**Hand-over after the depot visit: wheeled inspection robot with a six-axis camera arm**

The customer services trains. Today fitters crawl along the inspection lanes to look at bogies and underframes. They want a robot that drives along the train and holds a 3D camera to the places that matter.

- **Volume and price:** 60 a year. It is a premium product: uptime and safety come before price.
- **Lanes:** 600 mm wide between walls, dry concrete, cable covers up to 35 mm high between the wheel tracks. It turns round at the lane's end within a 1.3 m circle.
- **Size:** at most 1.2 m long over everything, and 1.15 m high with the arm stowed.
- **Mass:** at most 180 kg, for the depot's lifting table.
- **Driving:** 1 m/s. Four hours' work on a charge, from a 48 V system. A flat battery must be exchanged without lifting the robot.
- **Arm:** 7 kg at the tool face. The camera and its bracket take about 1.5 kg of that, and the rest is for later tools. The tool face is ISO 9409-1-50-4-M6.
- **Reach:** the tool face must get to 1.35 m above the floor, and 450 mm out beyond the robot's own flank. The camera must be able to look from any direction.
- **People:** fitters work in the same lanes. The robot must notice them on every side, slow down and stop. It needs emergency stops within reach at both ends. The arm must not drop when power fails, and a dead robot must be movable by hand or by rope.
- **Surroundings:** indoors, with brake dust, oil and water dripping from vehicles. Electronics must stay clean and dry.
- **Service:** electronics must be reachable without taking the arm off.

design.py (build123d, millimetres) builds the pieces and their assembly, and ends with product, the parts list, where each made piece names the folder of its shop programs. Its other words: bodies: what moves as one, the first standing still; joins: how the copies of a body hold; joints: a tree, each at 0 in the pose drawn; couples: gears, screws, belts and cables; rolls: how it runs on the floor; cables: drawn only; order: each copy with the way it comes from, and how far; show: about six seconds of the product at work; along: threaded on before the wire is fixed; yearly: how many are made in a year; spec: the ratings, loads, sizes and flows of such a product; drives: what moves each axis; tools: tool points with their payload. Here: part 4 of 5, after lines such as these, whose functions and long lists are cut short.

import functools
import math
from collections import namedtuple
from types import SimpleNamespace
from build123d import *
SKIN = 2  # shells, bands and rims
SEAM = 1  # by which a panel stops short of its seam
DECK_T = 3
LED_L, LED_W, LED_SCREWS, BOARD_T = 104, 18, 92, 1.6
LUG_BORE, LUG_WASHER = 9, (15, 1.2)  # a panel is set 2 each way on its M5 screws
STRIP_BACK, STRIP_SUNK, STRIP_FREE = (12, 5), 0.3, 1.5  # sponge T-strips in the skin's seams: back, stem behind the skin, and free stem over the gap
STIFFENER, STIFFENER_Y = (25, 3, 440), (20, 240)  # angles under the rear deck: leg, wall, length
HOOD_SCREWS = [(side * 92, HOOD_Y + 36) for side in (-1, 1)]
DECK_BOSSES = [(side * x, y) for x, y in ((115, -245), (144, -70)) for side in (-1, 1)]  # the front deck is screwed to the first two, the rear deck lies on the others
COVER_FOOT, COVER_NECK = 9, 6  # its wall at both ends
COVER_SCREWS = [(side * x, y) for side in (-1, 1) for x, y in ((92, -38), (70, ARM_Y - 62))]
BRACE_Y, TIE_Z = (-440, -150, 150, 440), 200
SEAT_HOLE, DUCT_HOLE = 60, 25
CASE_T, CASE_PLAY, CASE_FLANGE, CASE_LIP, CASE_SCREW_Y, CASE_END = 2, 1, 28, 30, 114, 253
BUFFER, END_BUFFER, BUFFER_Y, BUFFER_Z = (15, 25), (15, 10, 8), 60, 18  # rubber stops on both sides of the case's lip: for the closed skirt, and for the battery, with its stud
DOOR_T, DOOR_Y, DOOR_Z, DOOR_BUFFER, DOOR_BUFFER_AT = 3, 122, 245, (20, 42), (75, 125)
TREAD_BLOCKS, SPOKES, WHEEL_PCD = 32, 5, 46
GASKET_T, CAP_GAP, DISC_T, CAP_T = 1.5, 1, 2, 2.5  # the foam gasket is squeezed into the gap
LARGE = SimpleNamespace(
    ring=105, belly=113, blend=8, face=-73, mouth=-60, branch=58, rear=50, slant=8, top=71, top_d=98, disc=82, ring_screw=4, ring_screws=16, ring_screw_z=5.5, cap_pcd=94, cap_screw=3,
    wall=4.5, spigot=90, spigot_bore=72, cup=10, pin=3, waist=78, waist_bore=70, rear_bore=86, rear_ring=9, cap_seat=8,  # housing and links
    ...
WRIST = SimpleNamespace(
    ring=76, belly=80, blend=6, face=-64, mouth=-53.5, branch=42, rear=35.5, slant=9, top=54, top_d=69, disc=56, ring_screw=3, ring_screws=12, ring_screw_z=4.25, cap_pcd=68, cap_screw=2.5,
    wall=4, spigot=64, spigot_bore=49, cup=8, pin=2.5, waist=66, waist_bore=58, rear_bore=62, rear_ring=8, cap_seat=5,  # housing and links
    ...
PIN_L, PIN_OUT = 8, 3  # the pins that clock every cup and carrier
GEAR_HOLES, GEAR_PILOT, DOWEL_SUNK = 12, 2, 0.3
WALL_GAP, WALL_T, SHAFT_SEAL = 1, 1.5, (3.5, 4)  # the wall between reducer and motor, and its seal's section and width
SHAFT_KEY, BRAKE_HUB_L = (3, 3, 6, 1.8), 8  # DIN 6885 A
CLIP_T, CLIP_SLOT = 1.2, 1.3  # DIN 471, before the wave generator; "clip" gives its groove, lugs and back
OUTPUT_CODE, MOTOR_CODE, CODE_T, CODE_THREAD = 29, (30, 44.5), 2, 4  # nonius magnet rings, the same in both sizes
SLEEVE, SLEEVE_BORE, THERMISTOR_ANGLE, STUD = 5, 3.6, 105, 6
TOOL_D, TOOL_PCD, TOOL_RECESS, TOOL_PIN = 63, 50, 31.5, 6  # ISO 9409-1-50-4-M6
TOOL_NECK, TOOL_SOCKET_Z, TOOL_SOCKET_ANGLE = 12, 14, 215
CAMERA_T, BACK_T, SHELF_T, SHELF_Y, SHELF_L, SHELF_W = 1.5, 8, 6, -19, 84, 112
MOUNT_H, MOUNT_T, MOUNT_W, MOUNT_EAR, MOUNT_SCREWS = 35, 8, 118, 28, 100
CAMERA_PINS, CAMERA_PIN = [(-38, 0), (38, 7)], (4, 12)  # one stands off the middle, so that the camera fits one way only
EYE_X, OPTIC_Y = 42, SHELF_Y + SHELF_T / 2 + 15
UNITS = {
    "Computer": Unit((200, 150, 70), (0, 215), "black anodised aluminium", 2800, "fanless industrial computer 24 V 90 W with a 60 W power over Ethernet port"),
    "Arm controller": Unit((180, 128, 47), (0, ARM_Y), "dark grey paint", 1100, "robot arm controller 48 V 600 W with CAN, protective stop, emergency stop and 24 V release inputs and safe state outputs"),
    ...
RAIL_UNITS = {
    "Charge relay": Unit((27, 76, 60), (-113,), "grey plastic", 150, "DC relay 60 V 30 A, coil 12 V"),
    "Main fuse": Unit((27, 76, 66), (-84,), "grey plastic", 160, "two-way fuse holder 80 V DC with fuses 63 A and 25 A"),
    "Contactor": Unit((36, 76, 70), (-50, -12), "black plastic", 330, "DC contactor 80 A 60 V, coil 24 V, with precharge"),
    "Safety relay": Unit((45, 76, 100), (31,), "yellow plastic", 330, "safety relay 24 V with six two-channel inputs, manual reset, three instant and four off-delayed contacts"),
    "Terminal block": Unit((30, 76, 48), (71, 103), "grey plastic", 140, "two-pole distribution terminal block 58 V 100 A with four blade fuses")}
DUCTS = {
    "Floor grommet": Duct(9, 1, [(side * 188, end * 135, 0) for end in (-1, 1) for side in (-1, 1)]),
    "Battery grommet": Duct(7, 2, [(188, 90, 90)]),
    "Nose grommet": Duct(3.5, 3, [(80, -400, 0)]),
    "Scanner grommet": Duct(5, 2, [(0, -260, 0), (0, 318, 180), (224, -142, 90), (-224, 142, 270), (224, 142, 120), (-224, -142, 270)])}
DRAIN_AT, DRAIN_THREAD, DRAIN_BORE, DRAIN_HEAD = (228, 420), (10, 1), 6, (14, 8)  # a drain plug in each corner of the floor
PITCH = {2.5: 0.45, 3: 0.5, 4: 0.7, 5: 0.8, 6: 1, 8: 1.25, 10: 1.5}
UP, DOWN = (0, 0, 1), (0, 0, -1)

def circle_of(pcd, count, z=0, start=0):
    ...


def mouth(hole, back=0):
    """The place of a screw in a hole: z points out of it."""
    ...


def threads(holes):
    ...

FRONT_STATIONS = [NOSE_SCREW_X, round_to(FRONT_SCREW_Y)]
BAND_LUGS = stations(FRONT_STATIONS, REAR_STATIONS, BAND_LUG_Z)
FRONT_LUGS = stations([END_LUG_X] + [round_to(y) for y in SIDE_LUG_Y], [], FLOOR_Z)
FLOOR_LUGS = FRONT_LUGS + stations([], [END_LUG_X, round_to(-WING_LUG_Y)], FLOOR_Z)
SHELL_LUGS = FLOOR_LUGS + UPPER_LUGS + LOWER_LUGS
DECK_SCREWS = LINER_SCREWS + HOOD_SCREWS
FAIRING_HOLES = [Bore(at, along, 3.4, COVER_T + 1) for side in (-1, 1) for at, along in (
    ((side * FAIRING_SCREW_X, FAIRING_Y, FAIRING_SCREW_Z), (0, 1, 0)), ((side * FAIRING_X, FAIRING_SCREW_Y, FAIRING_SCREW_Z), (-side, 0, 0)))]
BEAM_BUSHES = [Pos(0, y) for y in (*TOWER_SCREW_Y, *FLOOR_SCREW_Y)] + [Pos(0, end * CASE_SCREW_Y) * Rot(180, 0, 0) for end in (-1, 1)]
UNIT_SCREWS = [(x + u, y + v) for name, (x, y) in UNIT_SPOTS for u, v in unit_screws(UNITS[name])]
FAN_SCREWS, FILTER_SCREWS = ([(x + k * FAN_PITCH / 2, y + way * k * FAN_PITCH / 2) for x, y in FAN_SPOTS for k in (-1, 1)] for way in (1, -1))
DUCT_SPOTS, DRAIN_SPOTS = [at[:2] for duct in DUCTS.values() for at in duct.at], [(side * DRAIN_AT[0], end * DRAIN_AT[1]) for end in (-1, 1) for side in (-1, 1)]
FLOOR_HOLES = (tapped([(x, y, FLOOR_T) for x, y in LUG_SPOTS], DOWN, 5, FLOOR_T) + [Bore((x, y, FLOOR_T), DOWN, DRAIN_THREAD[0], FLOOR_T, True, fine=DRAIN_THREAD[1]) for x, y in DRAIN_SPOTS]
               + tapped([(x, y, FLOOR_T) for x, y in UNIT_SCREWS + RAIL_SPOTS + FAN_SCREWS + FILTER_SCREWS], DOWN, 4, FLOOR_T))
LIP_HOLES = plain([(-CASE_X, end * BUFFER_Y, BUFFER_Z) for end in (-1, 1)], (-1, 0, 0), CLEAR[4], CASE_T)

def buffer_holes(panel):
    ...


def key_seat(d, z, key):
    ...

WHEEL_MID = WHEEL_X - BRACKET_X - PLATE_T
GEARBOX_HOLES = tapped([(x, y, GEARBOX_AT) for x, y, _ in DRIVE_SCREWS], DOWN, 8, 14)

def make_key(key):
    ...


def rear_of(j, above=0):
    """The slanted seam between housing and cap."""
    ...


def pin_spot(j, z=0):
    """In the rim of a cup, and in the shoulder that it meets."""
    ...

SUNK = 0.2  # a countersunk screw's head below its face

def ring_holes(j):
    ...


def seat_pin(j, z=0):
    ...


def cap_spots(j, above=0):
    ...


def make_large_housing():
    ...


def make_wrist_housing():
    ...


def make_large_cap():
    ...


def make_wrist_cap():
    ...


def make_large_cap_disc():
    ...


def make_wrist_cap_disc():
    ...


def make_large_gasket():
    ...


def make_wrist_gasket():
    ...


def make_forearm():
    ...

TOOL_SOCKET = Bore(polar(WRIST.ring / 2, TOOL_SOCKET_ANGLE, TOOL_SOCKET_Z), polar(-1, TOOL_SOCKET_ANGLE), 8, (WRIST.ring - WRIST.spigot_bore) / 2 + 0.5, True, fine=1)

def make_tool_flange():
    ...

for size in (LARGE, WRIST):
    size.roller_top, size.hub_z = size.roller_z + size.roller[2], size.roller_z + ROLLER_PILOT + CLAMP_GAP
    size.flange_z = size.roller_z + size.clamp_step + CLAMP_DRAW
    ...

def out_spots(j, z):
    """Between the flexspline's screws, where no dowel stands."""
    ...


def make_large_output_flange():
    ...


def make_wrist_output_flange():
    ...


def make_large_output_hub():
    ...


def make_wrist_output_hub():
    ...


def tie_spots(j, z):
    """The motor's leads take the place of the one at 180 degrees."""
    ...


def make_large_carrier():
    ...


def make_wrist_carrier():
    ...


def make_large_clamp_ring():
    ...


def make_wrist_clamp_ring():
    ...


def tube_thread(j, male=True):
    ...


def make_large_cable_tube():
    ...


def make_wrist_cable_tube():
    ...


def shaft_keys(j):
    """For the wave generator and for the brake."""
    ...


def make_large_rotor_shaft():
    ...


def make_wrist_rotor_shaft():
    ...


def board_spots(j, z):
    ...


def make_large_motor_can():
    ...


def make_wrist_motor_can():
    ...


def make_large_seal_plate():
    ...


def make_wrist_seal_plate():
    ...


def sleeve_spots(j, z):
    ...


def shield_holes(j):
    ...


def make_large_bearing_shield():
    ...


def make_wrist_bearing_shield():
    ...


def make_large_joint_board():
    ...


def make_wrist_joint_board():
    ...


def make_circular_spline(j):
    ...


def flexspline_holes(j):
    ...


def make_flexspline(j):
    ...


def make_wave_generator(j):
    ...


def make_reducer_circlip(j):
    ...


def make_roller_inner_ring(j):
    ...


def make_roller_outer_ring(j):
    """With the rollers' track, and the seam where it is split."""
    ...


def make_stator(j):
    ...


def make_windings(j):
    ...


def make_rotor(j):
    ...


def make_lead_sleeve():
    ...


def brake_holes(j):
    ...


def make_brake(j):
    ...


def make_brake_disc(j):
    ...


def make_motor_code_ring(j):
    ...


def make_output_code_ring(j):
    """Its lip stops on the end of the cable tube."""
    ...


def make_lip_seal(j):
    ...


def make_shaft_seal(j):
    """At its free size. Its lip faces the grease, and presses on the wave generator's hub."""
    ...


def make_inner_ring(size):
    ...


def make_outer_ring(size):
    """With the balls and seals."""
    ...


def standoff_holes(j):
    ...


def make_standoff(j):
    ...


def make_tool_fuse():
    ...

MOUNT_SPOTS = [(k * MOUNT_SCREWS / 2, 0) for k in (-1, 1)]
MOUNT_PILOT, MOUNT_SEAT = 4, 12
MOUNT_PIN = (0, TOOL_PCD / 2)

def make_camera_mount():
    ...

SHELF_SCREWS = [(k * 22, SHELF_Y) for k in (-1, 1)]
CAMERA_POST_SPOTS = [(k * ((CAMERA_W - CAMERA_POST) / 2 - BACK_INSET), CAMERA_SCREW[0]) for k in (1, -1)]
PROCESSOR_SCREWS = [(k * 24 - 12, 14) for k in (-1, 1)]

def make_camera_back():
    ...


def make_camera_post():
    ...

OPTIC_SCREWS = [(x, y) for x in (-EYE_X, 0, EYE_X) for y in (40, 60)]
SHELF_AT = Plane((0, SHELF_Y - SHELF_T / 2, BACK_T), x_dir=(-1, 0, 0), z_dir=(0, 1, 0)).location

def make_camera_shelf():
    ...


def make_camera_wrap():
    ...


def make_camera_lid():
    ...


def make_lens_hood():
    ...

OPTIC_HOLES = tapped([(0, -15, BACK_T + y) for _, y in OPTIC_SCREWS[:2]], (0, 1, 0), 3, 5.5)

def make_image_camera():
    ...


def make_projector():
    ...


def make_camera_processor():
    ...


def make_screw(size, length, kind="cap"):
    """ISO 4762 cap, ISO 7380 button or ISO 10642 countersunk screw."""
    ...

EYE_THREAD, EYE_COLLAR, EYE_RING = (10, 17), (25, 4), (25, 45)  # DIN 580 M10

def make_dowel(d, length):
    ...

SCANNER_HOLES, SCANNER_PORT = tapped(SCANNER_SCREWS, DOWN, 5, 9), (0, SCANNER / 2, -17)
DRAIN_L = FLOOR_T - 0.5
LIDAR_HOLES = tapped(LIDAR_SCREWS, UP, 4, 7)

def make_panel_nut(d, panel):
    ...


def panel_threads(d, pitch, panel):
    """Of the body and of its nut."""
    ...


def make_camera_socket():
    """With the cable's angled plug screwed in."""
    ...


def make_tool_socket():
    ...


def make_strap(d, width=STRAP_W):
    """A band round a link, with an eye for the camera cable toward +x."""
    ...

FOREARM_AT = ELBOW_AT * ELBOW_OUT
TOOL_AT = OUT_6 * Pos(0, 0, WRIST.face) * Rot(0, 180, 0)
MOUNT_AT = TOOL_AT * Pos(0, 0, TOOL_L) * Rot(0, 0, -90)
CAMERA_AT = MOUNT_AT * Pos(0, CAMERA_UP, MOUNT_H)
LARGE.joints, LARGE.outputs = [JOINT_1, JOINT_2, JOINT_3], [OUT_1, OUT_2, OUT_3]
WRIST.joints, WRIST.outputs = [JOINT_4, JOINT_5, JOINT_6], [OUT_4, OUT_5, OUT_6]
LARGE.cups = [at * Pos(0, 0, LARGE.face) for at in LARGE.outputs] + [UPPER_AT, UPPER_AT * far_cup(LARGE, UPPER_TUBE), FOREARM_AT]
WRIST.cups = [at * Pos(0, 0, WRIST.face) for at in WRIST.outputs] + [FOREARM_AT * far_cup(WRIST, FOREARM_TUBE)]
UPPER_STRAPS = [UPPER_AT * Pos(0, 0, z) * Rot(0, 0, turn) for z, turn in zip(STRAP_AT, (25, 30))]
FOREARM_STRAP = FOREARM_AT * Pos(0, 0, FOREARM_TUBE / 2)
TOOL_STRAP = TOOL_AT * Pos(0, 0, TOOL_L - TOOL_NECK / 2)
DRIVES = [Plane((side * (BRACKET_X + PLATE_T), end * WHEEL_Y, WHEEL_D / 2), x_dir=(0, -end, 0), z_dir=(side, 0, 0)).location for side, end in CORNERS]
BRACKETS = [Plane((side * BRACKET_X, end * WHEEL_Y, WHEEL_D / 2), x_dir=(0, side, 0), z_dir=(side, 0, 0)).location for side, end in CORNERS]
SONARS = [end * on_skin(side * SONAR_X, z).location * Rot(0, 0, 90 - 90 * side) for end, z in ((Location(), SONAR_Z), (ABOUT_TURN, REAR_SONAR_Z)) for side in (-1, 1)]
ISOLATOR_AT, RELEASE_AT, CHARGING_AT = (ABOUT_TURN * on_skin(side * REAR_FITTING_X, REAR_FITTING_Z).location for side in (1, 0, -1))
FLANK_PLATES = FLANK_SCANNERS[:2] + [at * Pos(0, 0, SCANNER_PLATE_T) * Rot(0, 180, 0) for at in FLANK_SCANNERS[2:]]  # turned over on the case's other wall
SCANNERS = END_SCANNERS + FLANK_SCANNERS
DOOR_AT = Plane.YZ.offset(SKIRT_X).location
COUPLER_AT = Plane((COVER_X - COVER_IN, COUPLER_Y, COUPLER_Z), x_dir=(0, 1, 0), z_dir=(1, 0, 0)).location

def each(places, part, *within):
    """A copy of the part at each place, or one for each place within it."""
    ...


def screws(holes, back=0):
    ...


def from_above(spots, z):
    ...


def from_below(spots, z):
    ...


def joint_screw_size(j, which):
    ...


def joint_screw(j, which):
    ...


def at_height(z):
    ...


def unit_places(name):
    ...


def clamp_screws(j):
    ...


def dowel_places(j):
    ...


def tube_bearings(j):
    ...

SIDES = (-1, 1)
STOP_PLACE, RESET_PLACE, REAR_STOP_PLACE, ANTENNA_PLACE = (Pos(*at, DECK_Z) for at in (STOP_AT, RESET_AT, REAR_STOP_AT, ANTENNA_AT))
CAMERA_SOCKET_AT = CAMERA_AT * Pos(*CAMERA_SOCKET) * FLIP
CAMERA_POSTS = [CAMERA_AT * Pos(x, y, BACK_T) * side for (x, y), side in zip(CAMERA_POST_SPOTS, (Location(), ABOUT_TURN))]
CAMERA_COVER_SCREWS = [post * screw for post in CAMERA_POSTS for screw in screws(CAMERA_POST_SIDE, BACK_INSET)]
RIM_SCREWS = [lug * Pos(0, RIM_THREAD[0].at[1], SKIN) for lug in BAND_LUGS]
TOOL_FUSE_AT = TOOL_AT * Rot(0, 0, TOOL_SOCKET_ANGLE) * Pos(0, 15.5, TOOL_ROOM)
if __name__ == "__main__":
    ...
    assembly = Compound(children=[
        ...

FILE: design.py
        FOREARM_AT * make_forearm(),  # Forearm-1
        TOOL_AT * make_tool_flange(),  # Tool flange-1
        TOOL_AT * mouth(TOOL_SOCKET) * make_tool_socket(),  # Tool socket-1
        TOOL_FUSE_AT * make_tool_fuse(),  # Tool fuse-1
        *each(UPPER_STRAPS, make_strap(LARGE.waist)),  # Upper arm strap
        FOREARM_STRAP * make_strap(WRIST.waist),  # Forearm strap-1
        TOOL_STRAP * make_strap(TOOL_D, TOOL_NECK - 2),  # Tool strap-1
        # Joints 1 to 3
        *each(LARGE.joints, make_large_housing()),  # Large housing
        *each(LARGE.joints, make_large_carrier()),  # Large carrier
        *each(LARGE.joints, make_dowel(LARGE.pin, PIN_L), Pos(*seat_pin(LARGE, PIN_OUT - PIN_L))),  # Large carrier pin
        *each(LARGE.joints, make_roller_outer_ring(LARGE), at_height(LARGE.roller_z)),  # Large output bearing outer ring
        *each(LARGE.outputs, make_roller_inner_ring(LARGE), at_height(LARGE.roller_z)),  # Large output bearing inner ring
        *each(LARGE.joints, make_large_clamp_ring()),  # Large clamp ring
        *each(LARGE.joints, joint_screw(LARGE, "flange"), *clamp_screws(LARGE)),  # Large carrier screw
        *each(LARGE.outputs, make_large_output_hub()),  # Large output hub
        *each(LARGE.outputs, make_large_cable_tube()),  # Large cable tube
        *each(LARGE.outputs, make_dowel(LARGE.dowel, LARGE.lengths["dowel"]), *dowel_places(LARGE)),  # Large dowel
        *each(LARGE.outputs, make_flexspline(LARGE)),  # Large flexspline
        *each(LARGE.outputs, joint_screw(LARGE, "boss"), *screws(flexspline_holes(LARGE))),  # Large flexspline screw
        *each(LARGE.joints, make_circular_spline(LARGE)),  # Large circular spline
        *each(LARGE.joints, make_wave_generator(LARGE)),  # Large wave generator
        *each(LARGE.joints, make_large_rotor_shaft()),  # Large rotor shaft
        *each(LARGE.joints, make_key(SHAFT_KEY), key_seat(*shaft_keys(LARGE)[0]).location),  # Large reducer key
        *each(LARGE.joints, make_reducer_circlip(LARGE)),  # Large reducer circlip
        *each(LARGE.joints, make_rotor(LARGE)),  # Large rotor
        *each(LARGE.outputs, make_inner_ring(LARGE.tube_bearing), *tube_bearings(LARGE)),  # Large tube bearing inner ring
        *each(LARGE.joints, make_outer_ring(LARGE.tube_bearing), *tube_bearings(LARGE)),  # Large tube bearing outer ring
        *each(LARGE.joints, make_stator(LARGE)),  # Large stator
        *each(LARGE.joints, make_windings(LARGE)),  # Large windings
        *each(LARGE.joints, make_large_motor_can()),  # Large motor can
        *each(LARGE.joints, make_large_seal_plate()),  # Large seal plate
        *each(LARGE.joints, make_shaft_seal(LARGE)),  # Large shaft seal
        *each(LARGE.joints, make_large_bearing_shield()),  # Large bearing shield
        *each(LARGE.joints, joint_screw(LARGE, "tie"), *from_above(tie_spots(LARGE, 0), LARGE.shield_end)),  # Large tie screw
        *each(LARGE.joints, make_lead_sleeve(), *from_above(sleeve_spots(LARGE, 0), LARGE.shield_end)),  # Large lead sleeve
        *each(LARGE.joints, make_inner_ring(LARGE.bearing), at_height(LARGE.bearing_z)),  # Large rotor bearing inner ring
        *each(LARGE.joints, make_outer_ring(LARGE.bearing), at_height(LARGE.bearing_z)),  # Large rotor bearing outer ring
        *each(LARGE.joints, make_key(SHAFT_KEY), key_seat(*shaft_keys(LARGE)[1]).location),  # Large brake key
        *each(LARGE.joints, make_brake(LARGE)),  # Large brake
        *each(LARGE.joints, make_brake_disc(LARGE)),  # Large brake disc
        *each(LARGE.joints, joint_screw(LARGE, "brake"), *screws(brake_holes(LARGE))),  # Large brake screw
        *each(LARGE.joints, make_motor_code_ring(LARGE)),  # Large motor encoder ring
        *each(LARGE.outputs, make_output_code_ring(LARGE)),  # Large output encoder ring
        *each(LARGE.outputs, make_large_output_flange()),  # Large output flange
        *each(LARGE.outputs, make_lip_seal(LARGE)),  # Large lip seal
        *each(LARGE.outputs, joint_screw(LARGE, "out"), *from_below(out_spots(LARGE, 0), LARGE.face + LARGE.cup)),  # Large output screw
        *each(LARGE.joints, make_standoff(LARGE), *from_above(board_spots(LARGE, 0), LARGE.shield_end)),  # Large standoff
        *each(LARGE.joints, make_large_joint_board(), at_height(LARGE.board_z)),  # Large joint board
        *each(LARGE.joints, joint_screw(LARGE, "board"), *from_above(board_spots(LARGE, 0), LARGE.board_z + BOARD_T)),  # Large board screw
        *each(LARGE.joints, make_large_gasket(), rear_of(LARGE).location),  # Large gasket
        *each(LARGE.joints, make_large_cap()),  # Large cap
        *each(LARGE.joints, make_large_cap_disc(), at_height(LARGE.top - DISC_T)),  # Large cap disc
        *each(LARGE.joints, joint_screw(LARGE, "cap"), *[Pos(at) for at in cap_spots(LARGE, CAP_GAP + LARGE.cap_seat)]),  # Large cap screw
        *each(LARGE.cups, make_dowel(LARGE.pin, PIN_L), Pos(*pin_spot(LARGE, -PIN_OUT))),  # Large cup pin
        *each(LARGE.cups, make_screw(LARGE.ring_screw, LARGE.lengths["ring"], "sunk"), *screws(ring_holes(LARGE), -SUNK)),  # Large ring screw
        # Joints 4 to 6
        *each(WRIST.joints, make_wrist_housing()),  # Wrist housing
        *each(WRIST.joints, make_wrist_carrier()),  # Wrist carrier
        *each(WRIST.joints, make_dowel(WRIST.pin, PIN_L), Pos(*seat_pin(WRIST, PIN_OUT - PIN_L))),  # Wrist carrier pin
        *each(WRIST.joints, make_roller_outer_ring(WRIST), at_height(WRIST.roller_z)),  # Wrist output bearing outer ring
        *each(WRIST.outputs, make_roller_inner_ring(WRIST), at_height(WRIST.roller_z)),  # Wrist output bearing inner ring
        *each(WRIST.joints, make_wrist_clamp_ring()),  # Wrist clamp ring
        *each(WRIST.joints, joint_screw(WRIST, "flange"), *clamp_screws(WRIST)),  # Wrist carrier screw
        *each(WRIST.outputs, make_wrist_output_hub()),  # Wrist output hub
        *each(WRIST.outputs, make_wrist_cable_tube()),  # Wrist cable tube
        *each(WRIST.outputs, make_dowel(WRIST.dowel, WRIST.lengths["dowel"]), *dowel_places(WRIST)),  # Wrist dowel
        *each(WRIST.outputs, make_flexspline(WRIST)),  # Wrist flexspline
        *each(WRIST.outputs, joint_screw(WRIST, "boss"), *screws(flexspline_holes(WRIST))),  # Wrist flexspline screw
        *each(WRIST.joints, make_circular_spline(WRIST)),  # Wrist circular spline
        *each(WRIST.joints, make_wave_generator(WRIST)),  # Wrist wave generator
        *each(WRIST.joints, make_wrist_rotor_shaft()),  # Wrist rotor shaft
        *each(WRIST.joints, make_key(SHAFT_KEY), key_seat(*shaft_keys(WRIST)[0]).location),  # Wrist reducer key
        *each(WRIST.joints, make_reducer_circlip(WRIST)),  # Wrist reducer circlip
        *each(WRIST.joints, make_rotor(WRIST)),  # Wrist rotor
        *each(WRIST.outputs, make_inner_ring(WRIST.tube_bearing), *tube_bearings(WRIST)),  # Wrist tube bearing inner ring
        *each(WRIST.joints, make_outer_ring(WRIST.tube_bearing), *tube_bearings(WRIST)),  # Wrist tube bearing outer ring
        *each(WRIST.joints, make_stator(WRIST)),  # Wrist stator
        *each(WRIST.joints, make_windings(WRIST)),  # Wrist windings
        *each(WRIST.joints, make_wrist_motor_can()),  # Wrist motor can
        *each(WRIST.joints, make_wrist_seal_plate()),  # Wrist seal plate
        *each(WRIST.joints, make_shaft_seal(WRIST)),  # Wrist shaft seal
        *each(WRIST.joints, make_wrist_bearing_shield()),  # Wrist bearing shield
        *each(WRIST.joints, joint_screw(WRIST, "tie"), *from_above(tie_spots(WRIST, 0), WRIST.shield_end)),  # Wrist tie screw
        *each(WRIST.joints, make_lead_sleeve(), *from_above(sleeve_spots(WRIST, 0), WRIST.shield_end)),  # Wrist lead sleeve
        *each(WRIST.joints, make_inner_ring(WRIST.bearing), at_height(WRIST.bearing_z)),  # Wrist rotor bearing inner ring
        *each(WRIST.joints, make_outer_ring(WRIST.bearing), at_height(WRIST.bearing_z)),  # Wrist rotor bearing outer ring
        *each(WRIST.joints, make_key(SHAFT_KEY), key_seat(*shaft_keys(WRIST)[1]).location),  # Wrist brake key
        *each(WRIST.joints, make_brake(WRIST)),  # Wrist brake
        *each(WRIST.joints, make_brake_disc(WRIST)),  # Wrist brake disc
        *each(WRIST.joints, joint_screw(WRIST, "brake"), *screws(brake_holes(WRIST))),  # Wrist brake screw
        *each(WRIST.joints, make_motor_code_ring(WRIST)),  # Wrist motor encoder ring
        *each(WRIST.outputs, make_output_code_ring(WRIST)),  # Wrist output encoder ring
        *each(WRIST.outputs, make_wrist_output_flange()),  # Wrist output flange
        *each(WRIST.outputs, make_lip_seal(WRIST)),  # Wrist lip seal
        *each(WRIST.outputs, joint_screw(WRIST, "out"), *from_below(out_spots(WRIST, 0), WRIST.face + WRIST.cup)),  # Wrist output screw
        *each(WRIST.joints, make_standoff(WRIST), *from_above(board_spots(WRIST, 0), WRIST.shield_end)),  # Wrist standoff
        *each(WRIST.joints, make_wrist_joint_board(), at_height(WRIST.board_z)),  # Wrist joint board
        *each(WRIST.joints, joint_screw(WRIST, "board"), *from_above(board_spots(WRIST, 0), WRIST.board_z + BOARD_T)),  # Wrist board screw
        *each(WRIST.joints, make_wrist_gasket(), rear_of(WRIST).location),  # Wrist gasket
        *each(WRIST.joints, make_wrist_cap()),  # Wrist cap
        *each(WRIST.joints, make_wrist_cap_disc(), at_height(WRIST.top - DISC_T)),  # Wrist cap disc
        *each(WRIST.joints, joint_screw(WRIST, "cap"), *[Pos(at) for at in cap_spots(WRIST, CAP_GAP + WRIST.cap_seat)]),  # Wrist cap screw
        *each(WRIST.cups, make_dowel(WRIST.pin, PIN_L), Pos(*pin_spot(WRIST, -PIN_OUT))),  # Wrist cup pin
        *each(WRIST.cups, make_screw(WRIST.ring_screw, WRIST.lengths["ring"], "sunk"), *screws(ring_holes(WRIST), -SUNK)),  # Wrist ring screw
        # Camera
        MOUNT_AT * make_camera_mount(),  # Camera mount-1
        MOUNT_AT * Pos(*MOUNT_PIN, -6) * make_dowel(TOOL_PIN, 12),  # Tool dowel-1
        *each([MOUNT_AT], make_screw(6, 20), *from_above(circle_of(TOOL_PCD, 4, start=45), MOUNT_SEAT)),  # Mount screw
        *each([MOUNT_AT], make_screw(5, 16), *from_below(MOUNT_SPOTS, MOUNT_H - MOUNT_T)),  # Camera screw
        CAMERA_AT * make_camera_back(),  # Camera back-1
        *each([MOUNT_AT], make_dowel(*CAMERA_PIN), *from_above(CAMERA_PINS, MOUNT_H - CAMERA_PIN[1] / 2)),  # Camera dowel
        CAMERA_AT * SHELF_AT * make_camera_shelf(),  # Camera shelf-1
        *each([CAMERA_AT], make_screw(3, 16, "sunk"), *from_below(SHELF_SCREWS, SUNK)),  # Shelf screw
        *each([CAMERA_AT], make_image_camera(), *[Pos(side * EYE_X, OPTIC_Y) for side in SIDES]),  # Image camera
        CAMERA_AT * Pos(0, OPTIC_Y) * make_projector(),  # Projector-1
        *each([CAMERA_AT * SHELF_AT], make_screw(3, 10, "button"), *from_below(OPTIC_SCREWS, 0)),  # Optics screw
        CAMERA_AT * make_camera_processor(),  # Camera processor-1
        *each([CAMERA_AT], make_screw(3, 6), *from_above(PROCESSOR_SCREWS, BACK_T + 2)),  # Processor screw
        CAMERA_SOCKET_AT * make_camera_socket(),  # Camera socket-1
        CAMERA_SOCKET_AT * make_panel_nut(12, BACK_T),  # Camera socket nut-1
        *each(CAMERA_POSTS, make_camera_post()),  # Camera post
        *each([CAMERA_AT], make_screw(3, 16, "sunk"), *from_below(CAMERA_POST_SPOTS, SUNK)),  # Camera post screw
        CAMERA_AT * make_camera_wrap(),  # Camera wrap-1
        CAMERA_AT * make_camera_lid(),  # Camera lid-1
        CAMERA_AT * make_lens_hood(),  # Lens hood-1
        *each(CAMERA_COVER_SCREWS, make_screw(3, 8, "button")),  # Camera cover screw
    ])


# ---------------------------------------------------------------- pieces

STEEL, BAR, SHEET, CAST = "mild steel S235", "aluminium 6061-T6", "aluminium 5052-H32", "aluminium A356"
WHITE, GREY, BLACK = "#e9ece9 paint", "#85888f paint", "black paint"
SIZES = {"Large": LARGE, "Wrist": WRIST}


def made(material, finish=None, **more):
    return {"material": material, "finish": finish or material, **more}


def bought(sold_as, finish=None, grams=None, material=None, **more):
    return {key: value for key, value in {"bought": sold_as, "finish": finish, "grams": grams, "material": material, **more}.items() if value}


def cap_screw(size, length, finish="blackened steel"):
    return bought(f"ISO4762 M{size}x{length}", finish)


def male_thread(size, top, length):
    return [{"male": True, "d": size, "pitch": PITCH[size], "from": [0, 0, top], "to": [0, 0, top - length]}]


def lug_screw(length):
    return bought(f"socket cap screw M5 x {length} with a captive washer {LUG_WASHER[0]}", "zinc steel", material="steel", threads=male_thread(5, 0, length - LUG_WASHER[1]))


def panel_fitting(sold_as, finish, grams, d, pitch):
    return bought(sold_as, finish, grams, threads=panel_threads(d, pitch, 0)[0])


def panel_nut(d, pitch, panel):
    return bought(f"panel nut M{d} x {pitch}", "zinc steel", material="steel", threads=panel_threads(d, pitch, panel)[1])


def joint_pieces(size, reducer, rating, motor, brake, grams):
    j, ring = SIZES[size], lambda bore, outside, width: f"thin section ball bearing {bore} x {outside} x {width}, sealed on both sides"
    spline, cup, cam, outer, inner, stack, windings, rotor, coil = grams
    roller = "crossed roller bearing {} x {} x {}, split outer ring, {}".format(*j.roller, rating)
    pieces = {
        "housing": made(CAST, WHITE), "output flange": made(BAR, "#8d9094 paint"), **{name: made(BAR) for name in ("carrier", "motor can", "seal plate")}, "bearing shield": made(BAR, threads=threads(shield_holes(j))),
        **{name: made("steel C45", "blackened steel") for name in ("rotor shaft", "clamp ring")}, "cable tube": made("steel C45", "blackened steel", threads=tube_thread(j)),
        "output hub": made("alloy steel 42CrMo4" if j is LARGE else "steel C45", "blackened steel"),  # its lip bears the output screws' preload; the 42CrMo4 bar is bought quenched and tempered
        "cap": made("PA12", "#aab4bc paint"), "cap disc": made("acrylic", "white plastic"),
        "gasket": made("foam", "black rubber"), "joint board": made("FR4", "green plastic"),
        "circular spline": bought(reducer, "steel", spline, "steel"), "flexspline": bought(reducer, "steel", cup, "steel"), "wave generator": bought(reducer, "steel", cam, "steel"),
        "output bearing outer ring": bought(roller, "ground steel", outer, "bearing steel"), "output bearing inner ring": bought(roller, "ground steel", inner, "bearing steel"),
        "stator": bought(motor, "blackened steel", stack, "steel"), "windings": bought(motor, "copper", windings, "copper"), "rotor": bought(motor, "nickel", rotor, "steel"),
        "brake": bought(brake, "blackened steel", coil, "steel"), "brake disc": bought(brake, "zinc steel", coil / 8, "steel"),
        "rotor bearing inner ring": bought(ring(*j.bearing), "steel", material="steel"), "rotor bearing outer ring": bought(ring(*j.bearing), "steel", material="steel"),
        "tube bearing inner ring": bought(ring(*j.tube_bearing), "steel", material="steel"), "tube bearing outer ring": bought(ring(*j.tube_bearing), "steel", material="steel"),
        "motor encoder ring": bought(f"absolute nonius magnet ring {MOTOR_CODE[1]} mm, 32 and 31 pole pairs, 2 mm poles, on a steel hub", "black plastic", material="steel"),
        "output encoder ring": bought(f"absolute nonius magnet ring {OUTPUT_CODE} mm, 32 and 31 pole pairs, 1.28 mm poles, on a threaded steel hub", "black plastic", material="steel", threads=tube_thread(j, False)),
        "lip seal": bought(f"lip seal {j.web} x {j.mouth_bore} x 2.5, NBR", "black rubber", material="rubber NBR"),
        "shaft seal": bought(f"rotary shaft seal {j.cam_hub} x {j.seal_d:g} x {SHAFT_SEAL[1]} for grease, NBR", "black rubber", material="rubber NBR"),
        "lead sleeve": bought(f"rubber grommet sleeve for a {SLEEVE} mm hole", "black rubber", material="rubber CR"),
        **{name: bought("parallel key DIN6885 A 3 x 3 x 6, steel C45", "steel", 0.4, "steel C45") for name in ("reducer key", "brake key")},
        "reducer circlip": bought(f"shaft circlip DIN 471 {j.nose} x {CLIP_T}, groove {j.clip[0]} x {CLIP_SLOT}", "blackened steel", material="spring steel", flexible=True),
        "dowel": bought(f"hardened dowel pin {j.dowel} m6 x {j.lengths['dowel']}, steel, ISO 8734", "ground steel", material="steel"),
        **{name: bought(f"ISO2338 {j.pin}x{PIN_L}") for name in ("carrier pin", "cup pin")},
        "standoff": bought(f"hexagon standoff M{j.small_screw} x {j.standoff}, male and female", "brass", material="brass", threads=threads(standoff_holes(j)) + male_thread(j.small_screw, 0, STUD)),
        "ring screw": bought(f"ISO10642 M{j.ring_screw}x{j.lengths['ring']} 10.9", "zinc steel")}
    for name, which in (("flexspline", "boss"), ("tie", "tie"), ("output", "out"), ("carrier", "flange")):  # these carry the joint's torque
        pieces[f"{name} screw"] = bought("ISO4762 M{}x{} 12.9".format(*joint_screw_size(j, which)), "blackened steel")
    for name in ("brake", "board", "cap"):
        pieces[f"{name} screw"] = cap_screw(*joint_screw_size(j, name))
    return {f"{size} {name}": piece for name, piece in pieces.items()}


GEARMOTOR = "servo gearmotor 48 V 400 W with encoder and spring brake, right-angle planetary gearbox 40 to 1, hollow shaft 20"
WHEEL, LIDAR, STOP = "solid rubber wheel 240 x 76 on a cast rim, 5 holes on 46", "16-channel lidar 12 V 10 W", "emergency stop button 22 mm, two break contacts, 24 V"
STRAP = bought("hook-and-loop cable strap 12 mm", "black fabric", material="fabric")
FILTER = "fan filter 80 mm: finger guard and washable mat"
pieces = {
    **{name: made(STEEL, BLACK) for name in ("Main beam", "Beam bush", "Cross brace", "Bracket tie", "Drive bracket", "Tower foot", "Tower post", "Seat plate", "Deck boss", "Battery case", "Hatch post",
                                             "Scanner plate", "Flank scanner plate", "Tow bush")},
    "Floor plate": made(SHEET, "black anodised aluminium", threads=threads(FLOOR_HOLES)), "Pedestal": made(BAR), "Battery pad": made("foam", "black rubber"),
    "Deck seal": made("foam", "black rubber"), "Lid seal": made("rubber EPDM", "black rubber"), "Battery door": made(SHEET, WHITE),
    "Bearing housing": made(BAR, "black anodised aluminium"), "Axle": made("steel C45", "zinc steel"), **{name: made("steel C45", "blackened steel") for name in ("Hub", "Hub washer")},
    "Front shell": made(SHEET, WHITE), "Rear shell": made(SHEET, WHITE), "Shell lug": made("aluminium 6063-T6", WHITE), "Band lug": made("aluminium 6063-T6", GREY),
    **{name: made(SHEET, GREY) for name in ("Nose band", "Rear band", "Front rim", "Rear rim", "Front deck", "Rear deck", "Pedestal lid", "Camera wrap", "Camera lid")},
    "Pillar": made(BAR), "Shell post": made(BAR), "Waist rail": made("aluminium 6063-T6", WHITE), "Deck stiffener": made("aluminium 6063-T6", GREY),
    "Left lens": made("resin", "white plastic"), "Right lens": made("resin", "white plastic"), "LED board": made("FR4", "white plastic"),
    **{name: made("PA12", GREY) for name in ("Nose bezel", "Front fairing", "Rear fairing")},
    **{name: made("PA12", "black plastic") for name in ("Fairing liner", "Pedestal cover", "Lens hood")},
    "Rear fairing panel": made("acrylic", "black plastic"), "Lidar pad": made("acetal (POM)", "black plastic"),
    **{name: made(BAR, WHITE) for name in ("Foot", "Upper arm", "Forearm", "Tool flange")}, "Elbow": made(CAST, WHITE),
    "Camera mount": made(BAR), "Camera back": made(BAR, GREY), "Camera shelf": made(BAR), "Camera post": made(BAR),
    **joint_pieces("Large", "strain wave reducer cup set 25, high torque, with dowel holes, 100 to 1: 87 N m at 2000 rpm, 140 N m mean, 204 N m peak, 369 N m momentary", "20.9 kN",
                   "frameless servo motor 48 V, stator 69 x 26, 1.75 N m at 12.5 A, with thermistor", "spring-applied brake 60 mm, 2 N m, 24 V 8 W", (210, 84, 126, 157, 113, 262, 90, 144, 170)),
    **joint_pieces("Wrist", "strain wave reducer cup set 17, with a dowel hole, 100 to 1: 24 N m at 2000 rpm, 54 N m peak, 108 N m momentary", "8.36 kN",
                   "frameless servo motor 48 V, stator 50 x 14, 0.42 N m at 3 A, with thermistor", "spring-applied brake 42 mm, 0.6 N m, 24 V 5 W", (75, 30, 45, 71, 49, 69, 43, 41, 60)),
    "Gearbox": bought(GEARMOTOR, "blackened steel", 2700, "steel", threads=threads(GEARBOX_HOLES)), "Gearbox output": bought(GEARMOTOR, "steel", 360, "steel"), "Wheel servo": bought(GEARMOTOR, BLACK, 1700),
    "Axle bearing inner ring": bought("BEARING 6205"), "Axle bearing outer ring": bought("BEARING 6205"),
    "Circlip": bought("bore circlip DIN 472 52 x 2, groove 55 x 2.15", "blackened steel", 8.8, "spring steel", flexible=True),
    "Gearbox key": bought("parallel key DIN6885 A 6 x 6 x 32, steel C45", "steel", 8.7, "steel C45"), "Hub key": bought("parallel key DIN6885 A 6 x 6 x 25, steel C45", "steel", 6.7, "steel C45"),
    "Wheel rim": bought(WHEEL, BLACK, 1150, "aluminium"), "Tyre": bought(WHEEL, "black rubber", 1650, "rubber"),
    "Battery": bought("lithium iron phosphate battery 48 V 40 Ah with protection board and thermistor", "black plastic", 22000),
    **{name: bought(unit.sold_as, unit.finish, unit.grams) for name, unit in {**UNITS, **RAIL_UNITS}.items()},
    "Skirt buffer": bought("rubber buffer 15 x 25 with a steel M4 insert", "black rubber", 9, threads=threads(buffer_holes(CASE_T))),
    "Battery buffer": bought("rubber buffer 15 x 10 with a steel M4 stud", "black rubber", 5, threads=male_thread(4, 0, END_BUFFER[2])),
    "Door buffer": bought("rubber buffer 20 x 42 with a steel M4 insert", "black rubber", 22, "rubber NR", threads=threads(buffer_holes(DOOR_T))),
    "Floor seal": bought("self-adhesive EPDM foam strip 6 x 5", "black rubber", material="foam"),
    **{name: bought(f"self-adhesive EPDM sponge T-strip, back {STRIP_BACK[0]} x {STRIP_BACK[1]}, stem {STRIP_FREE * gap:g}", "black rubber", material="foam")
       for name, gap in (("Rim seal", 2 * SEAM), ("Waist seal", SEAM), ("Tongue seal", SEAM))},
    **{name: bought(f"split sealing grommet for a {DUCT_HOLE} mm hole, for {duct.count} of {duct.d} mm cable", "black rubber", material="rubber") for name, duct in DUCTS.items()},
    "Drain plug": bought("breather drain plug M{} x {}".format(*DRAIN_THREAD), "nickel", material="brass", threads=[{**male_thread(DRAIN_THREAD[0], DRAIN_L, DRAIN_L)[0], "pitch": DRAIN_THREAD[1]}]),
    "Towing eye": bought("eye bolt DIN580 M10, 230 kg, steel C15E, zinc-plated", "zinc steel", 93, "steel", threads=male_thread(EYE_THREAD[0], 0, EYE_THREAD[1])),
    "Safety scanner": bought("safety laser scanner 24 V 6 W, 270 degrees, 3 m protective and 10 m warning field, eight field sets, two safe outputs, Ethernet", "black plastic", 560, threads=threads(SCANNER_HOLES)),
    "Filter guard": bought(FILTER, "black plastic", 20, "PP"), "Filter mat": bought(FILTER, "dark grey fabric", 1, "felt"),
    "Release switch": panel_fitting("key switch 22 mm, two sprung positions, 24 V 5 A", "chrome", 60, 22, 1),
    "Seat grommet": bought("rubber grommet for a 25 mm hole in 10 mm", "black rubber", material="rubber"),
    "Lead coupler": panel_fitting("M12 X-coded bulkhead coupler with its cable plug", "black plastic", 45, 12, 1), "Coupler nut": panel_nut(12, 1, COVER_NECK),
    "Shell screw": lug_screw(10), "Band screw": lug_screw(16), "Post lug screw": lug_screw(16),
    "Rail": bought("top-hat rail 35 x 7.5, EN 60715", "zinc steel", 70, "steel"), "Fan": bought("fan 80 x 25, 24 V 2 W", "black plastic", 85),
    "Deck grommet": bought("rubber grommet for a 12 mm hole", "black rubber", material="rubber"),
    "Ultrasonic sensor": panel_fitting("ultrasonic distance sensor M16, 12 V", "white plastic", 25, 16, 1), "Sensor nut": panel_nut(16, 1, SKIN),
    "Loudspeaker": bought("loudspeaker 50 mm, 8 ohm 3 W", "black plastic", 45), "Depth camera": bought("stereo depth camera, USB 5 V 3 W", "black plastic", 90),
    "Isolator switch": panel_fitting("battery isolator switch 22 mm, 60 V 80 A", "black plastic", 110, 22, 1), "Rear panel nut": panel_nut(22, 1, SKIN),
    "Charging socket": panel_fitting("charging socket 22 mm, 60 V 20 A, two poles and four pilot contacts, with screw cap", "nickel", 45, 22, 1),
    "Lidar base": bought(LIDAR, "aluminium", 400, "aluminium", threads=threads(LIDAR_HOLES)), "Lidar window": bought(LIDAR, "black plastic", 380), "Lidar top": bought(LIDAR, "aluminium", 60, "aluminium"),
    "Stop button": panel_fitting(STOP, "chrome", 60, 22, 1), "Stop button head": bought(STOP, "#a8162a plastic", 15), "Button nut": panel_nut(22, 1, DECK_T),
    "Reset button": panel_fitting("flush push button 22 mm, one make contact, 24 V", "#b8332e plastic", 30, 22, 1),
    "Antenna": panel_fitting("stub antenna 2.4 and 5 GHz, M12", "black plastic", 20, 12, 1), "Antenna nut": panel_nut(12, 1, DECK_T),
    "Tool socket": bought("M8 panel socket, 4 poles, 60 V 4 A, with bus terminator", "blackened steel", 6, threads=[{"male": True, "d": 8, "pitch": TOOL_SOCKET.fine, "from": [0, 0, 0], "to": [0, 0, -9]}]),
    "Tool fuse": bought("in-line fuse holder 58 V with a 2 A fuse", "black plastic", 4),
    "Camera socket": panel_fitting("M12 X-coded panel socket with its cable plug", "black plastic", 40, 12, 1), "Camera socket nut": panel_nut(12, 1, BACK_T),
    "Image camera": bought("industrial camera 29 mm with lens, 5 V 3 W", "black anodised aluminium", 130, threads=threads(OPTIC_HOLES)),
    "Projector": bought("structured light projector module 12 V 12 W", "black anodised aluminium", 190, threads=threads(OPTIC_HOLES)),
    "Camera processor": bought("image processor module with power over Ethernet, 8 W", "black anodised aluminium", 35),
    "Upper arm strap": STRAP, "Forearm strap": STRAP, "Tool strap": STRAP,
    "Foot dowel": bought("ISO2338 6x16"), "Pedestal dowel": bought("ISO2338 6x16"), "Tool dowel": bought("ISO2338 6x12"), "Camera dowel": bought("ISO2338 4x12"),
    **{name: cap_screw(*size) for name, size in {
        "Floor screw": (6, 16), "Tower screw": (6, 25), "Pedestal screw": (10, 30), "Drive screw": (8, 30), "Hub screw": (10, 25), "Wheel bolt": (6, 25, "zinc steel"), "Battery case screw": (6, 12),
        "Unit screw": (4, 6), "Rail screw": (4, 6), "Fan screw": (4, 30), "Filter screw": (4, 8), "Pillar screw": (5, 16), "Scanner screw": (5, 12), "Lidar screw": (4, 16), "Foot screw": (8, 30),
        "Post foot screw": (5, 16), "Mount screw": (6, 20), "Camera screw": (5, 16), "Processor screw": (3, 6)}.items()},
    "Rim screw": bought("ISO7380 M4x8", "stainless steel"), "Boss screw": bought("ISO7380 M5x8"),
    "Door buffer screw": bought("ISO7380 M4x8", "stainless steel"), "Door screw": bought("ISO7380 M5x16", "stainless steel"),
    **{name: bought("ISO10642 M3x16") for name in ("Shelf screw", "Camera post screw")}, "Optics screw": bought("ISO7380 M3x10"), "Camera cover screw": bought("ISO7380 M3x8", "stainless steel"),
    "Deck screw": bought("TAPPING 4.2x13"), "Cover screw": bought("TAPPING 4.2x22"), **{name: bought("TAPPING 2.9x9.5") for name in ("LED board screw", "Depth camera screw", "Fairing screw", "Lid screw")}}
for name, piece in pieces.items():
    if "bought" not in piece:
        piece.setdefault("folder", name.lower().replace(" ", "_"))


# ---------------------------------------------------------------- bodies, joints and joins

def batch(name, count=1, k=0):
    """The k-th set of so many copies."""
    return [f"{name}-{k * count + n + 1}" for n in range(count)]


def world(place, at=(0, 0, 0)):
    return [round(v, 3) for v in (place * Pos(at)).position]


def heading(place, way=UP):
    return [round(v, 6) for v in (Location((0, 0, 0), place.orientation) * Pos(way)).position]


class Joint:
    """One of the arm's six, counted from 0, with the names of its copies."""

    def __init__(self, n):
        self.name, self.size, self.k = f"J{n + 1}", list(SIZES)[n // 3], n % 3
        self.j = j = SIZES[self.size]
        self.place = j.joints[self.k]
        self.counts = {"carrier screw": j.flange_screws, "flexspline screw": j.boss_screws, "output screw": j.boss_screws - j.dowels, "dowel": j.dowels, "tie screw": GEAR_HOLES - 1, "lead sleeve": len(j.lead_angles) + 1,
                       "tube bearing inner ring": 2, "tube bearing outer ring": 2, "brake screw": 3, "standoff": 4, "board screw": 4, "cap screw": 3, "ring screw": j.ring_screws}

    def __call__(self, *names):
        return [copy for name in names for copy in batch(f"{self.size} {name}", self.counts.get(name, 1), self.k)]


JOINTS = [Joint(n) for n in range(6)]
LINKS = ["chassis", "shoulder", "upper arm", "forearm", "wrist 1", "wrist 2", "tool"]

# The controller's limits. Every joint keeps within one turn, so that its output's encoder reads it without doubt and the leads can follow; the controller also keeps the arm off the body and off itself.
RANGES = [(-175, 175), (-85, 265), (-326, 24), (-150, 200), (-175, 175), (-175, 175)]
# N m at the joint. J1 to J3: motors of 1.75 and, at 18.7 A, 2.6 N m, less 0.03 for the seals, times 100 at 70 %; the stretched arm with its full load asks 117. J4 to J6: the reducers' ratings.
TORQUES = {"Large": (120, 180), "Wrist": (24, 54)}
WHEELS = ["front right wheel", "front left wheel", "rear right wheel", "rear left wheel"]
HOUSED = ("housing", "carrier", "carrier pin", "output bearing outer ring", "clamp ring", "carrier screw", "circular spline", "stator", "windings", "motor can", "rotor bearing outer ring", "bearing shield",
          "seal plate", "shaft seal", "lead sleeve", "tie screw", "brake", "brake screw", "standoff", "joint board", "board screw", "gasket", "cap", "cap disc", "cap screw")
TURNED = ("output flange", "output bearing inner ring", "output hub", "flexspline", "flexspline screw", "lip seal", "dowel", "output screw", "cable tube", "tube bearing inner ring", "output encoder ring", "cup pin",
          "ring screw")
SPUN = ("rotor shaft", "wave generator", "reducer key", "reducer circlip", "rotor", "rotor bearing inner ring", "brake key", "brake disc", "tube bearing outer ring", "motor encoder ring")
CAMERA = {"Camera mount": 1, "Tool dowel": 1, "Mount screw": 4, "Camera screw": 2, "Camera back": 1, "Camera dowel": 2, "Camera shelf": 1, "Shelf screw": 2, "Image camera": 2, "Projector": 1, "Optics screw": 6,
          "Camera processor": 1, "Processor screw": 2, "Camera socket": 1, "Camera socket nut": 1, "Camera post": 2, "Camera post screw": 2,
          "Camera wrap": 1, "Camera lid": 1, "Lens hood": 1, "Camera cover screw": 2}
ROLLING = {"Axle": 1, "Gearbox output": 1, "Axle bearing inner ring": 2, "Gearbox key": 1, "Hub key": 1, "Hub": 1, "Hub washer": 1, "Hub screw": 1, "Wheel rim": 1, "Tyre": 1, "Wheel bolt": SPOKES}


def cup_screws(size, cup):
    return batch(f"{size} ring screw", SIZES[size].ring_screws, cup)


def sides_of(n):
    """The links that carry a joint's housing and its output; the first two joints ride on their own outputs."""
    return (LINKS[n + 1], LINKS[n]) if n < 2 else (LINKS[n], LINKS[n + 1])


bodies = {link: [] for link in LINKS}
bodies["chassis"] += ["Floor plate-1"]
LINK_PINS = {"Upper arm-1": ["Large cup pin-4", "Large cup pin-5"], "Forearm-1": ["Large cup pin-6", "Wrist cup pin-4"]}
bodies["upper arm"] += ["Upper arm-1", *batch("Upper arm strap", 2), *LINK_PINS["Upper arm-1"], *cup_screws("Large", 3), *cup_screws("Large", 4)]
bodies["forearm"] += ["Elbow-1", "Forearm-1", "Forearm strap-1", *LINK_PINS["Forearm-1"], *cup_screws("Large", 5), *cup_screws("Wrist", 3)]
bodies["tool"] += ["Tool flange-1", "Tool socket-1", "Tool fuse-1", "Tool strap-1", *[copy for name, count in CAMERA.items() for copy in batch(name, count)]]
joints, couples, drives, joins = [], [], [], []
for n, joint in enumerate(JOINTS):
    housing, output = sides_of(n)
    rotor, (rated, peak) = f"{joint.name} rotor", TORQUES[joint.size]
    axis = [1, 0, 0] if n in (1, 2, 3) else heading(joint.place, UP if n == 0 else DOWN)
    bodies[housing] += joint(*HOUSED)
    bodies[output] += joint(*TURNED)
    bodies[rotor] = joint(*SPUN)
    joints += [{"name": joint.name, "type": "hinge", "on": LINKS[n], "moves": LINKS[n + 1], "at": world(joint.place), "axis": axis, "range": list(RANGES[n])},
               {"name": rotor, "type": "hinge", "on": housing, "moves": rotor, "at": world(joint.place), "axis": axis}]
    couples.append({"follows": rotor, "drive": joint.name, "ratio": 100 if n < 2 else -100, "between": joint("wave generator", "flexspline"), "unit": True})
    drives.append({"joint": joint.name, "by": joint("stator", "rotor"), "rated": rated, "peak": peak, "speed": 180, "brake": True})
    joins += [[copy, *joint(other), how] for name, other, how in (
        ("stator", "motor can", "glue"), ("rotor", "rotor shaft", "glue"), ("wave generator", "rotor shaft", "press"), ("rotor bearing inner ring", "rotor shaft", "press"),
        ("tube bearing outer ring", "rotor shaft", "glue"), ("motor encoder ring", "rotor shaft", "glue"), ("cable tube", "output hub", "press"), ("dowel", "output hub", "press"),
        ("seal plate", "motor can", "glue"), ("shaft seal", "seal plate", "press"), ("lead sleeve", "bearing shield", "glue"),
        ("lip seal", "output flange", "press"), ("cup pin", "output flange", "press"), ("carrier pin", "carrier", "press"), ("cap disc", "cap", "glue")) for copy in joint(name)]
joins += [[pin, link, "press"] for link, pins in LINK_PINS.items() for pin in pins] + [["Tool fuse-1", "Tool flange-1", "glue"]]
for k, (wheel, place) in enumerate(zip(WHEELS, DRIVES)):
    bodies[wheel] = [copy for name, count in ROLLING.items() for copy in batch(name, count, k)]
    joints.append({"name": wheel, "type": "hinge", "on": "chassis", "moves": wheel, "at": world(place, (0, 0, WHEEL_MID)), "axis": [1, 0, 0]})
    drives.append({"joint": wheel, "by": batch("Gearbox", k=k) + batch("Gearbox output", k=k), "rated": 40, "peak": 90, "speed": 480, "brake": True})  # 1.27 N m times 40 at 80 %; 3200 rpm
    joins += [[copy, f"Axle-{k + 1}", "press"] for copy in batch("Axle bearing inner ring", 2, k)]
    joins += [[f"Drive bracket-{k + 1}", other, "weld"] for other in (f"Main beam-{k % 2 + 1}", f"Bracket tie-{k // 2 + 1}")]
    joins += [[f"Tower post-{k + 1}", other, "weld"] for other in (f"Tower foot-{k % 2 + 1}", "Seat plate-1")]

SHELL_LUG_COPIES, BAND_LUG_COPIES = batch("Shell lug", len(SHELL_LUGS)), batch("Band lug", len(BAND_LUGS))
LUGS_ON = {"Front shell-1": SHELL_LUG_COPIES[:len(FRONT_LUGS)], "Rear shell-1": SHELL_LUG_COPIES[len(FRONT_LUGS):],
           "Nose band-1": BAND_LUG_COPIES[:2 * len(FRONT_STATIONS)], "Rear band-1": BAND_LUG_COPIES[2 * len(FRONT_STATIONS):]}
joins += [[brace, beam, "weld"] for brace in batch("Cross brace", len(BRACE_Y)) for beam in batch("Main beam", 2)]
joins += [[bush, beam, "weld"] for k, beam in enumerate(batch("Main beam", 2)) for bush in batch("Beam bush", len(BEAM_BUSHES), k)]
joins += [[copy, other, "weld"] for name, count, other in (("Deck boss", len(DECK_BOSSES), "Seat plate-1"), ("Deck stiffener", len(STIFFENER_Y), "Rear deck-1"), ("Waist rail", 2, "Front shell-1"),
                                                           ("Hatch post", 2, "Battery case-1"), ("Flank scanner plate", len(FLANK_PLATES), "Battery case-1")) for copy in batch(name, count)]
joins += [["Scanner plate-1", "Cross brace-1", "weld"], ["Scanner plate-2", "Cross brace-4", "weld"], ["Tow bush-1", "Cross brace-4", "weld"],
          ["Floor seal-1", "Floor plate-1", "glue"], ["Deck seal-1", "Seat plate-1", "glue"], ["Lid seal-1", "Pedestal lid-1", "glue"], ["Tongue seal-1", "Front shell-1", "glue"],
          ["Waist seal-1", "Front shell-1", "glue"], ["Waist seal-1", "Rear shell-1", "glue"], ["Rim seal-1", "Nose band-1", "glue"], ["Rim seal-1", "Rear band-1", "glue"]]
joins += [[lug, panel, "weld"] for panel, lugs in LUGS_ON.items() for lug in lugs]
joins += [["Front rim-1", "Front deck-1", "weld"], ["Rear rim-1", "Rear deck-1", "weld"], ["Camera lid-1", "Camera wrap-1", "weld"], ["Lens hood-1", "Camera lid-1", "glue"],
          ["Left lens-1", "Front shell-1", "glue"], ["Right lens-1", "Front shell-1", "glue"], ["Loudspeaker-1", "Front shell-1", "glue"], ["Nose bezel-1", "Nose band-1", "glue"],
          ["Rear fairing panel-1", "Rear fairing-1", "glue"], ["Tool dowel-1", "Tool flange-1", "press"], ["Forearm strap-1", "Forearm-1", "tie"], ["Tool strap-1", "Tool flange-1", "tie"]]
joins += [[copy, other, how] for name, other, how in (("Foot dowel", "Pedestal-1", "press"), ("Pedestal dowel", "Pedestal-1", "press"), ("Camera dowel", "Camera back-1", "press"),
                                                      ("Upper arm strap", "Upper arm-1", "tie")) for copy in batch(name, 2)]
joins += [[pad, beam, "glue"] for pad, beam in zip(batch("Battery pad", 2), batch("Main beam", 2))]
RAIL_COPIES = [copy for name, unit in RAIL_UNITS.items() for copy in batch(name, len(unit.at))]
GROMMET_COPIES = [copy for name, duct in DUCTS.items() for copy in batch(name, len(duct.at))]
joins += [[copy, "Rail-1", "snap"] for copy in RAIL_COPIES] + [[copy, "Floor plate-1", "press"] for copy in GROMMET_COPIES]


# ---------------------------------------------------------------- order of assembly

FORE, AFT = (0, -1, 0), (0, 1, 0)


def put(copies, way=UP, travel=40, place=Location()):
    return {"put": [copies] if isinstance(copies, str) else copies, "from": heading(place, way), "travel": travel}


def first(copies):
    return {"put": [copies] if isinstance(copies, str) else copies}


def one_by_one(copies, places, travel=25, way=UP):
    return [put(copy, way, travel, place) for copy, place in zip(copies, places)]


def sub(name, steps, way=UP, travel=40, place=Location()):
    return [{"group": name, "steps": steps}, put(f"@{name}", way, travel, place)]


def joint_steps(joint):
    def add(way, travel, *names):
        return put(joint(*names), way, travel, joint.place)

    def unit(name, steps, way, travel):
        return sub(f"{joint.name} {name}", steps, way, travel, joint.place)

    rings = list(zip(joint("tube bearing inner ring"), joint("tube bearing outer ring")))
    # The motor is built on the press, where the far end of its shaft stands on an anvil for every fit; it then slides into the reducer.
    shield = [first(joint("bearing shield")), add(UP, 15, "rotor bearing inner ring", "rotor bearing outer ring")]
    rotor = [first(joint("rotor shaft")), add(DOWN, 55, "rotor"), add((1, 0, 0), 6, "reducer key"), *unit("shield", shield, UP, 30), add((1, 0, 0), 6, "brake key")]
    motor = [first(joint("motor can")), add(UP, 45, "stator", "windings"), *unit("seal", [first(joint("seal plate")), add(DOWN, 10, "shaft seal")], DOWN, 15), *unit("rotor", rotor, UP, 65),
             add(DOWN, 25, "wave generator"), add(DOWN, 10, "reducer circlip"), put(list(rings[0]), DOWN, 10, joint.place), put(list(rings[1]), UP, 15, joint.place)]
    return [first(joint("carrier")), add(UP, 45, "carrier pin"), add(DOWN, 20, "output bearing inner ring", "output bearing outer ring"),
            *unit("hub", [first(joint("output hub")), add(DOWN, 25, "dowel"), add(DOWN, 125, "cable tube")], UP, 55), add(UP, 105, "flexspline"), add(UP, 115, "flexspline screw"), add(UP, 80, "circular spline"),
            *unit("motor", motor, UP, 85), add(UP, 90, "tie screw"), add(UP, 25, "lead sleeve"), add(UP, 30, "brake", "brake disc"), add(UP, 35, "brake screw"),
            add(UP, 15, "motor encoder ring"), add(UP, 15, "output encoder ring"), add(UP, 130, "housing"), add(DOWN, 20, "clamp ring"), add(DOWN, 35, "carrier screw"),
            *unit("output", [first(joint("output flange")), add(UP, 15, "lip seal"), add(DOWN, 10, "cup pin")], DOWN, 20), add(DOWN, 35, "output screw"),
            add(UP, 45, "standoff"), add(UP, 20, "joint board"), add(UP, 20, "board screw")]


def closed(n):
    """A joint's cap goes on once the next link is there and the bus is plugged in."""
    joint = JOINTS[n]
    cap = [first(joint("cap")), put(joint("cap disc"), UP, 10, joint.place)]
    return [put(joint("gasket"), UP, 25, joint.place), *sub(f"{joint.name} cap", cap, UP, 30, joint.place), put(joint("cap screw"), UP, 35, joint.place)]


def pinned(link, *cups):
    return sub(link, [first(link), *one_by_one(LINK_PINS[link], cups, 10, DOWN)], UP, 15, cups[0])


def ring_steps(size, cup):
    j = SIZES[size]
    return one_by_one(cup_screws(size, cup), [j.cups[cup] * screw for screw in screws(ring_holes(j))], 25)


def drive_steps(k):
    place = DRIVES[k]

    def add(way, travel, *names):
        return put([f"{name}-{k + 1}" for name in names], way, travel, place)

    inner, outer = zip(batch("Axle bearing inner ring", 2, k), batch("Axle bearing outer ring", 2, k))
    axle = [first(f"Axle-{k + 1}"), put(list(inner), DOWN, 85, place), put(list(outer), UP, 50, place), add((1, 0, 0), 12, "Gearbox key"), add((1, 0, 0), 12, "Hub key")]
    unit = [first(f"Bearing housing-{k + 1}"), *sub(f"axle {k + 1}", axle, UP, 115, place), add(UP, 40, "Circlip")]
    return [*sub(f"bearing unit {k + 1}", unit, DOWN, 85, place), add(DOWN, 50, "Gearbox", "Gearbox output", "Wheel servo"), put(batch("Drive screw", 4, k), UP, 70, place)]


def wheel_steps(k):
    steps = (([f"Hub-{k + 1}"], 80), ([f"Hub washer-{k + 1}"], 50), ([f"Hub screw-{k + 1}"], 60), ([f"Wheel rim-{k + 1}", f"Tyre-{k + 1}"], 100), (batch("Wheel bolt", SPOKES, k), 60))
    return [put(copies, UP, travel, DRIVES[k]) for copies, travel in steps]


def lug_steps(panel):
    places = dict(zip(SHELL_LUG_COPIES + BAND_LUG_COPIES, SHELL_LUGS + BAND_LUGS))
    return [first(panel), *[put(lug, DOWN, 20, places[lug]) for lug in LUGS_ON[panel]]]


def panel_steps(fitting, nut, place):
    return [put(fitting, UP, 60, place), put(nut, DOWN, 55, place)]


def sonar_steps(*which):
    return [step for k in which for step in panel_steps(f"Ultrasonic sensor-{k + 1}", f"Sensor nut-{k + 1}", SONARS[k])]


def stop_steps(k, nut, place):
    return panel_steps([f"Stop button-{k}", f"Stop button head-{k}"], nut, place)


def lens_steps(k, name):
    lens = [first(name), put(f"LED board-{k + 1}", AFT, 20), put(batch("LED board screw", 2, k), AFT, 20)]
    return sub(f"light {k + 1}", lens, (-0.3 * SIDES[k], 1, 0), 40)


frame = [first("Main beam-1"), put(batch("Cross brace", len(BRACE_Y)), (1, 0, 0)), put("Main beam-2", (1, 0, 0)), *one_by_one(batch("Drive bracket", 4), BRACKETS),
         put("Bracket tie-1", FORE, 200), put("Bracket tie-2", AFT, 200), put(batch("Beam bush", 2 * len(BEAM_BUSHES)), UP, 45), put(batch("Scanner plate", 2), DOWN), put("Tow bush-1", AFT)]
tower = [first("Seat plate-1"), put(batch("Tower post", 4), DOWN), put(batch("Tower foot", 2), DOWN), put(batch("Deck boss", len(DECK_BOSSES))), put("Seat grommet-1"),
         *sub("pedestal", [first("Pedestal-1"), put(batch("Pedestal dowel", 2), DOWN), put(batch("Foot dowel", 2))]), put(batch("Pedestal screw", 4), DOWN), put("Deck seal-1", UP, 90),
         *sub("pedestal cover", [first("Pedestal cover-1"), *panel_steps("Lead coupler-1", "Coupler nut-1", COUPLER_AT)], UP, 120), put(batch("Cover screw", len(COVER_SCREWS)), DOWN)]
battery_case = [first("Battery case-1"), put(batch("Hatch post", 2), (1, 0, 0)), *one_by_one(batch("Flank scanner plate", len(FLANK_PLATES)), FLANK_PLATES, way=(-1, 0, 0)),
                *one_by_one(batch("Skirt buffer", 2), screws(LIP_HOLES), way=DOWN), *one_by_one(batch("Battery buffer", 2), screws(LIP_HOLES)),
                put(batch("Safety scanner", len(SCANNERS))[2:], DOWN, 80), put(batch("Scanner screw", 2 * len(SCANNERS))[4:], UP, 30)]
door = [first("Battery door-1"), put(batch("Door buffer", 2), DOWN, 20, DOOR_AT), put(batch("Door buffer screw", 2), UP, 20, DOOR_AT)]
floor = [first("Floor plate-1"), put(GROMMET_COPIES, UP, 15), put(batch("Drain plug", len(DRAIN_SPOTS)), DOWN, 15),
         put([copy for name in UNITS for copy in batch(name, len(unit_places(name)))] + batch("Fan", 2) + ["Rail-1"], UP, 20),
         put(batch("Unit screw", len(UNIT_SCREWS)) + batch("Rail screw", 2) + batch("Fan screw", len(FAN_SCREWS)), UP, 120), put(RAIL_COPIES, UP, 120),
         *[put([f"Filter guard-{k}", f"Filter mat-{k}"], DOWN, 20) for k in (1, 2)], put(batch("Filter screw", len(FILTER_SCREWS)), DOWN, 20), put("Floor seal-1", DOWN, 20),
         put(batch("Pillar", len(BAND_LUGS))), put(batch("Pillar screw", len(BAND_LUGS)), DOWN),
         put(batch("Shell post", 2)), put(batch("Post foot screw", 2), DOWN), put(batch("Shell post", 2, 1), DOWN), put(batch("Post foot screw", 2, 1))]
front_shell = [*lug_steps("Front shell-1"), put(batch("Waist rail", 2)), *lens_steps(0, "Right lens-1"), *lens_steps(1, "Left lens-1"), put("Loudspeaker-1", AFT), *sonar_steps(0, 1)]
rear_shell = [*lug_steps("Rear shell-1"), *panel_steps("Isolator switch-1", "Rear panel nut-1", ISOLATOR_AT), *panel_steps("Charging socket-1", "Rear panel nut-2", CHARGING_AT),
              *panel_steps("Release switch-1", "Rear panel nut-3", RELEASE_AT), *sonar_steps(2, 3)]
nose_band = [*lug_steps("Nose band-1"), put("Nose bezel-1", AFT), put("Depth camera-1", AFT), put(batch("Depth camera screw", 2), AFT)]
shell_screws = [{"put": [copy], "path": [[0, 0, 30], [round(6 * v, 3) for v in heading(lug, DOWN)], [0, 0, 100]]} for copy, lug in zip(batch("Shell screw", len(FLOOR_LUGS)), FLOOR_LUGS)]  # past the waist rail
fairing = [first("Fairing liner-1"), put("Front fairing-1", UP, 120), *one_by_one(batch("Fairing screw", 4), screws(FAIRING_HOLES))]
DECK_SCREW_COPIES, RIM_SCREW_STEPS, IN_FRONT = batch("Deck screw", len(DECK_SCREWS)), one_by_one(batch("Rim screw", len(RIM_SCREWS)), RIM_SCREWS), 2 * len(FRONT_STATIONS)
rear_deck = [first("Rear deck-1"), put("Rear rim-1", DOWN), put(batch("Deck stiffener", len(STIFFENER_Y)), DOWN), *panel_steps("Antenna-1", "Antenna nut-1", ANTENNA_PLACE),
             put("Rear fairing-1", UP, 90), put("Rear fairing panel-1", FORE), put(DECK_SCREW_COPIES[-len(HOOD_SCREWS):], DOWN), *stop_steps(2, "Button nut-3", REAR_STOP_PLACE)]
deck = [first("Front deck-1"), put("Front rim-1", DOWN), put("Deck grommet-1"), *sub("fairing", fairing), put(DECK_SCREW_COPIES[:-len(HOOD_SCREWS)], DOWN),
        put("Lidar pad-1", UP, 120), put(["Lidar base-1", "Lidar window-1", "Lidar top-1"], UP, 120), put(batch("Lidar screw", 3), DOWN),
        *stop_steps(1, "Button nut-1", STOP_PLACE), *panel_steps("Reset button-1", "Button nut-2", RESET_PLACE)]
optics = [first("Camera shelf-1"), put([*batch("Image camera", 2), "Projector-1"], UP, 20, CAMERA_AT * SHELF_AT), put(batch("Optics screw", 6), DOWN, 20, CAMERA_AT * SHELF_AT)]
cover = [first("Camera wrap-1"), put("Camera lid-1", (0, 1, 0), 70, CAMERA_AT), put("Lens hood-1", DOWN, 140, CAMERA_AT)]
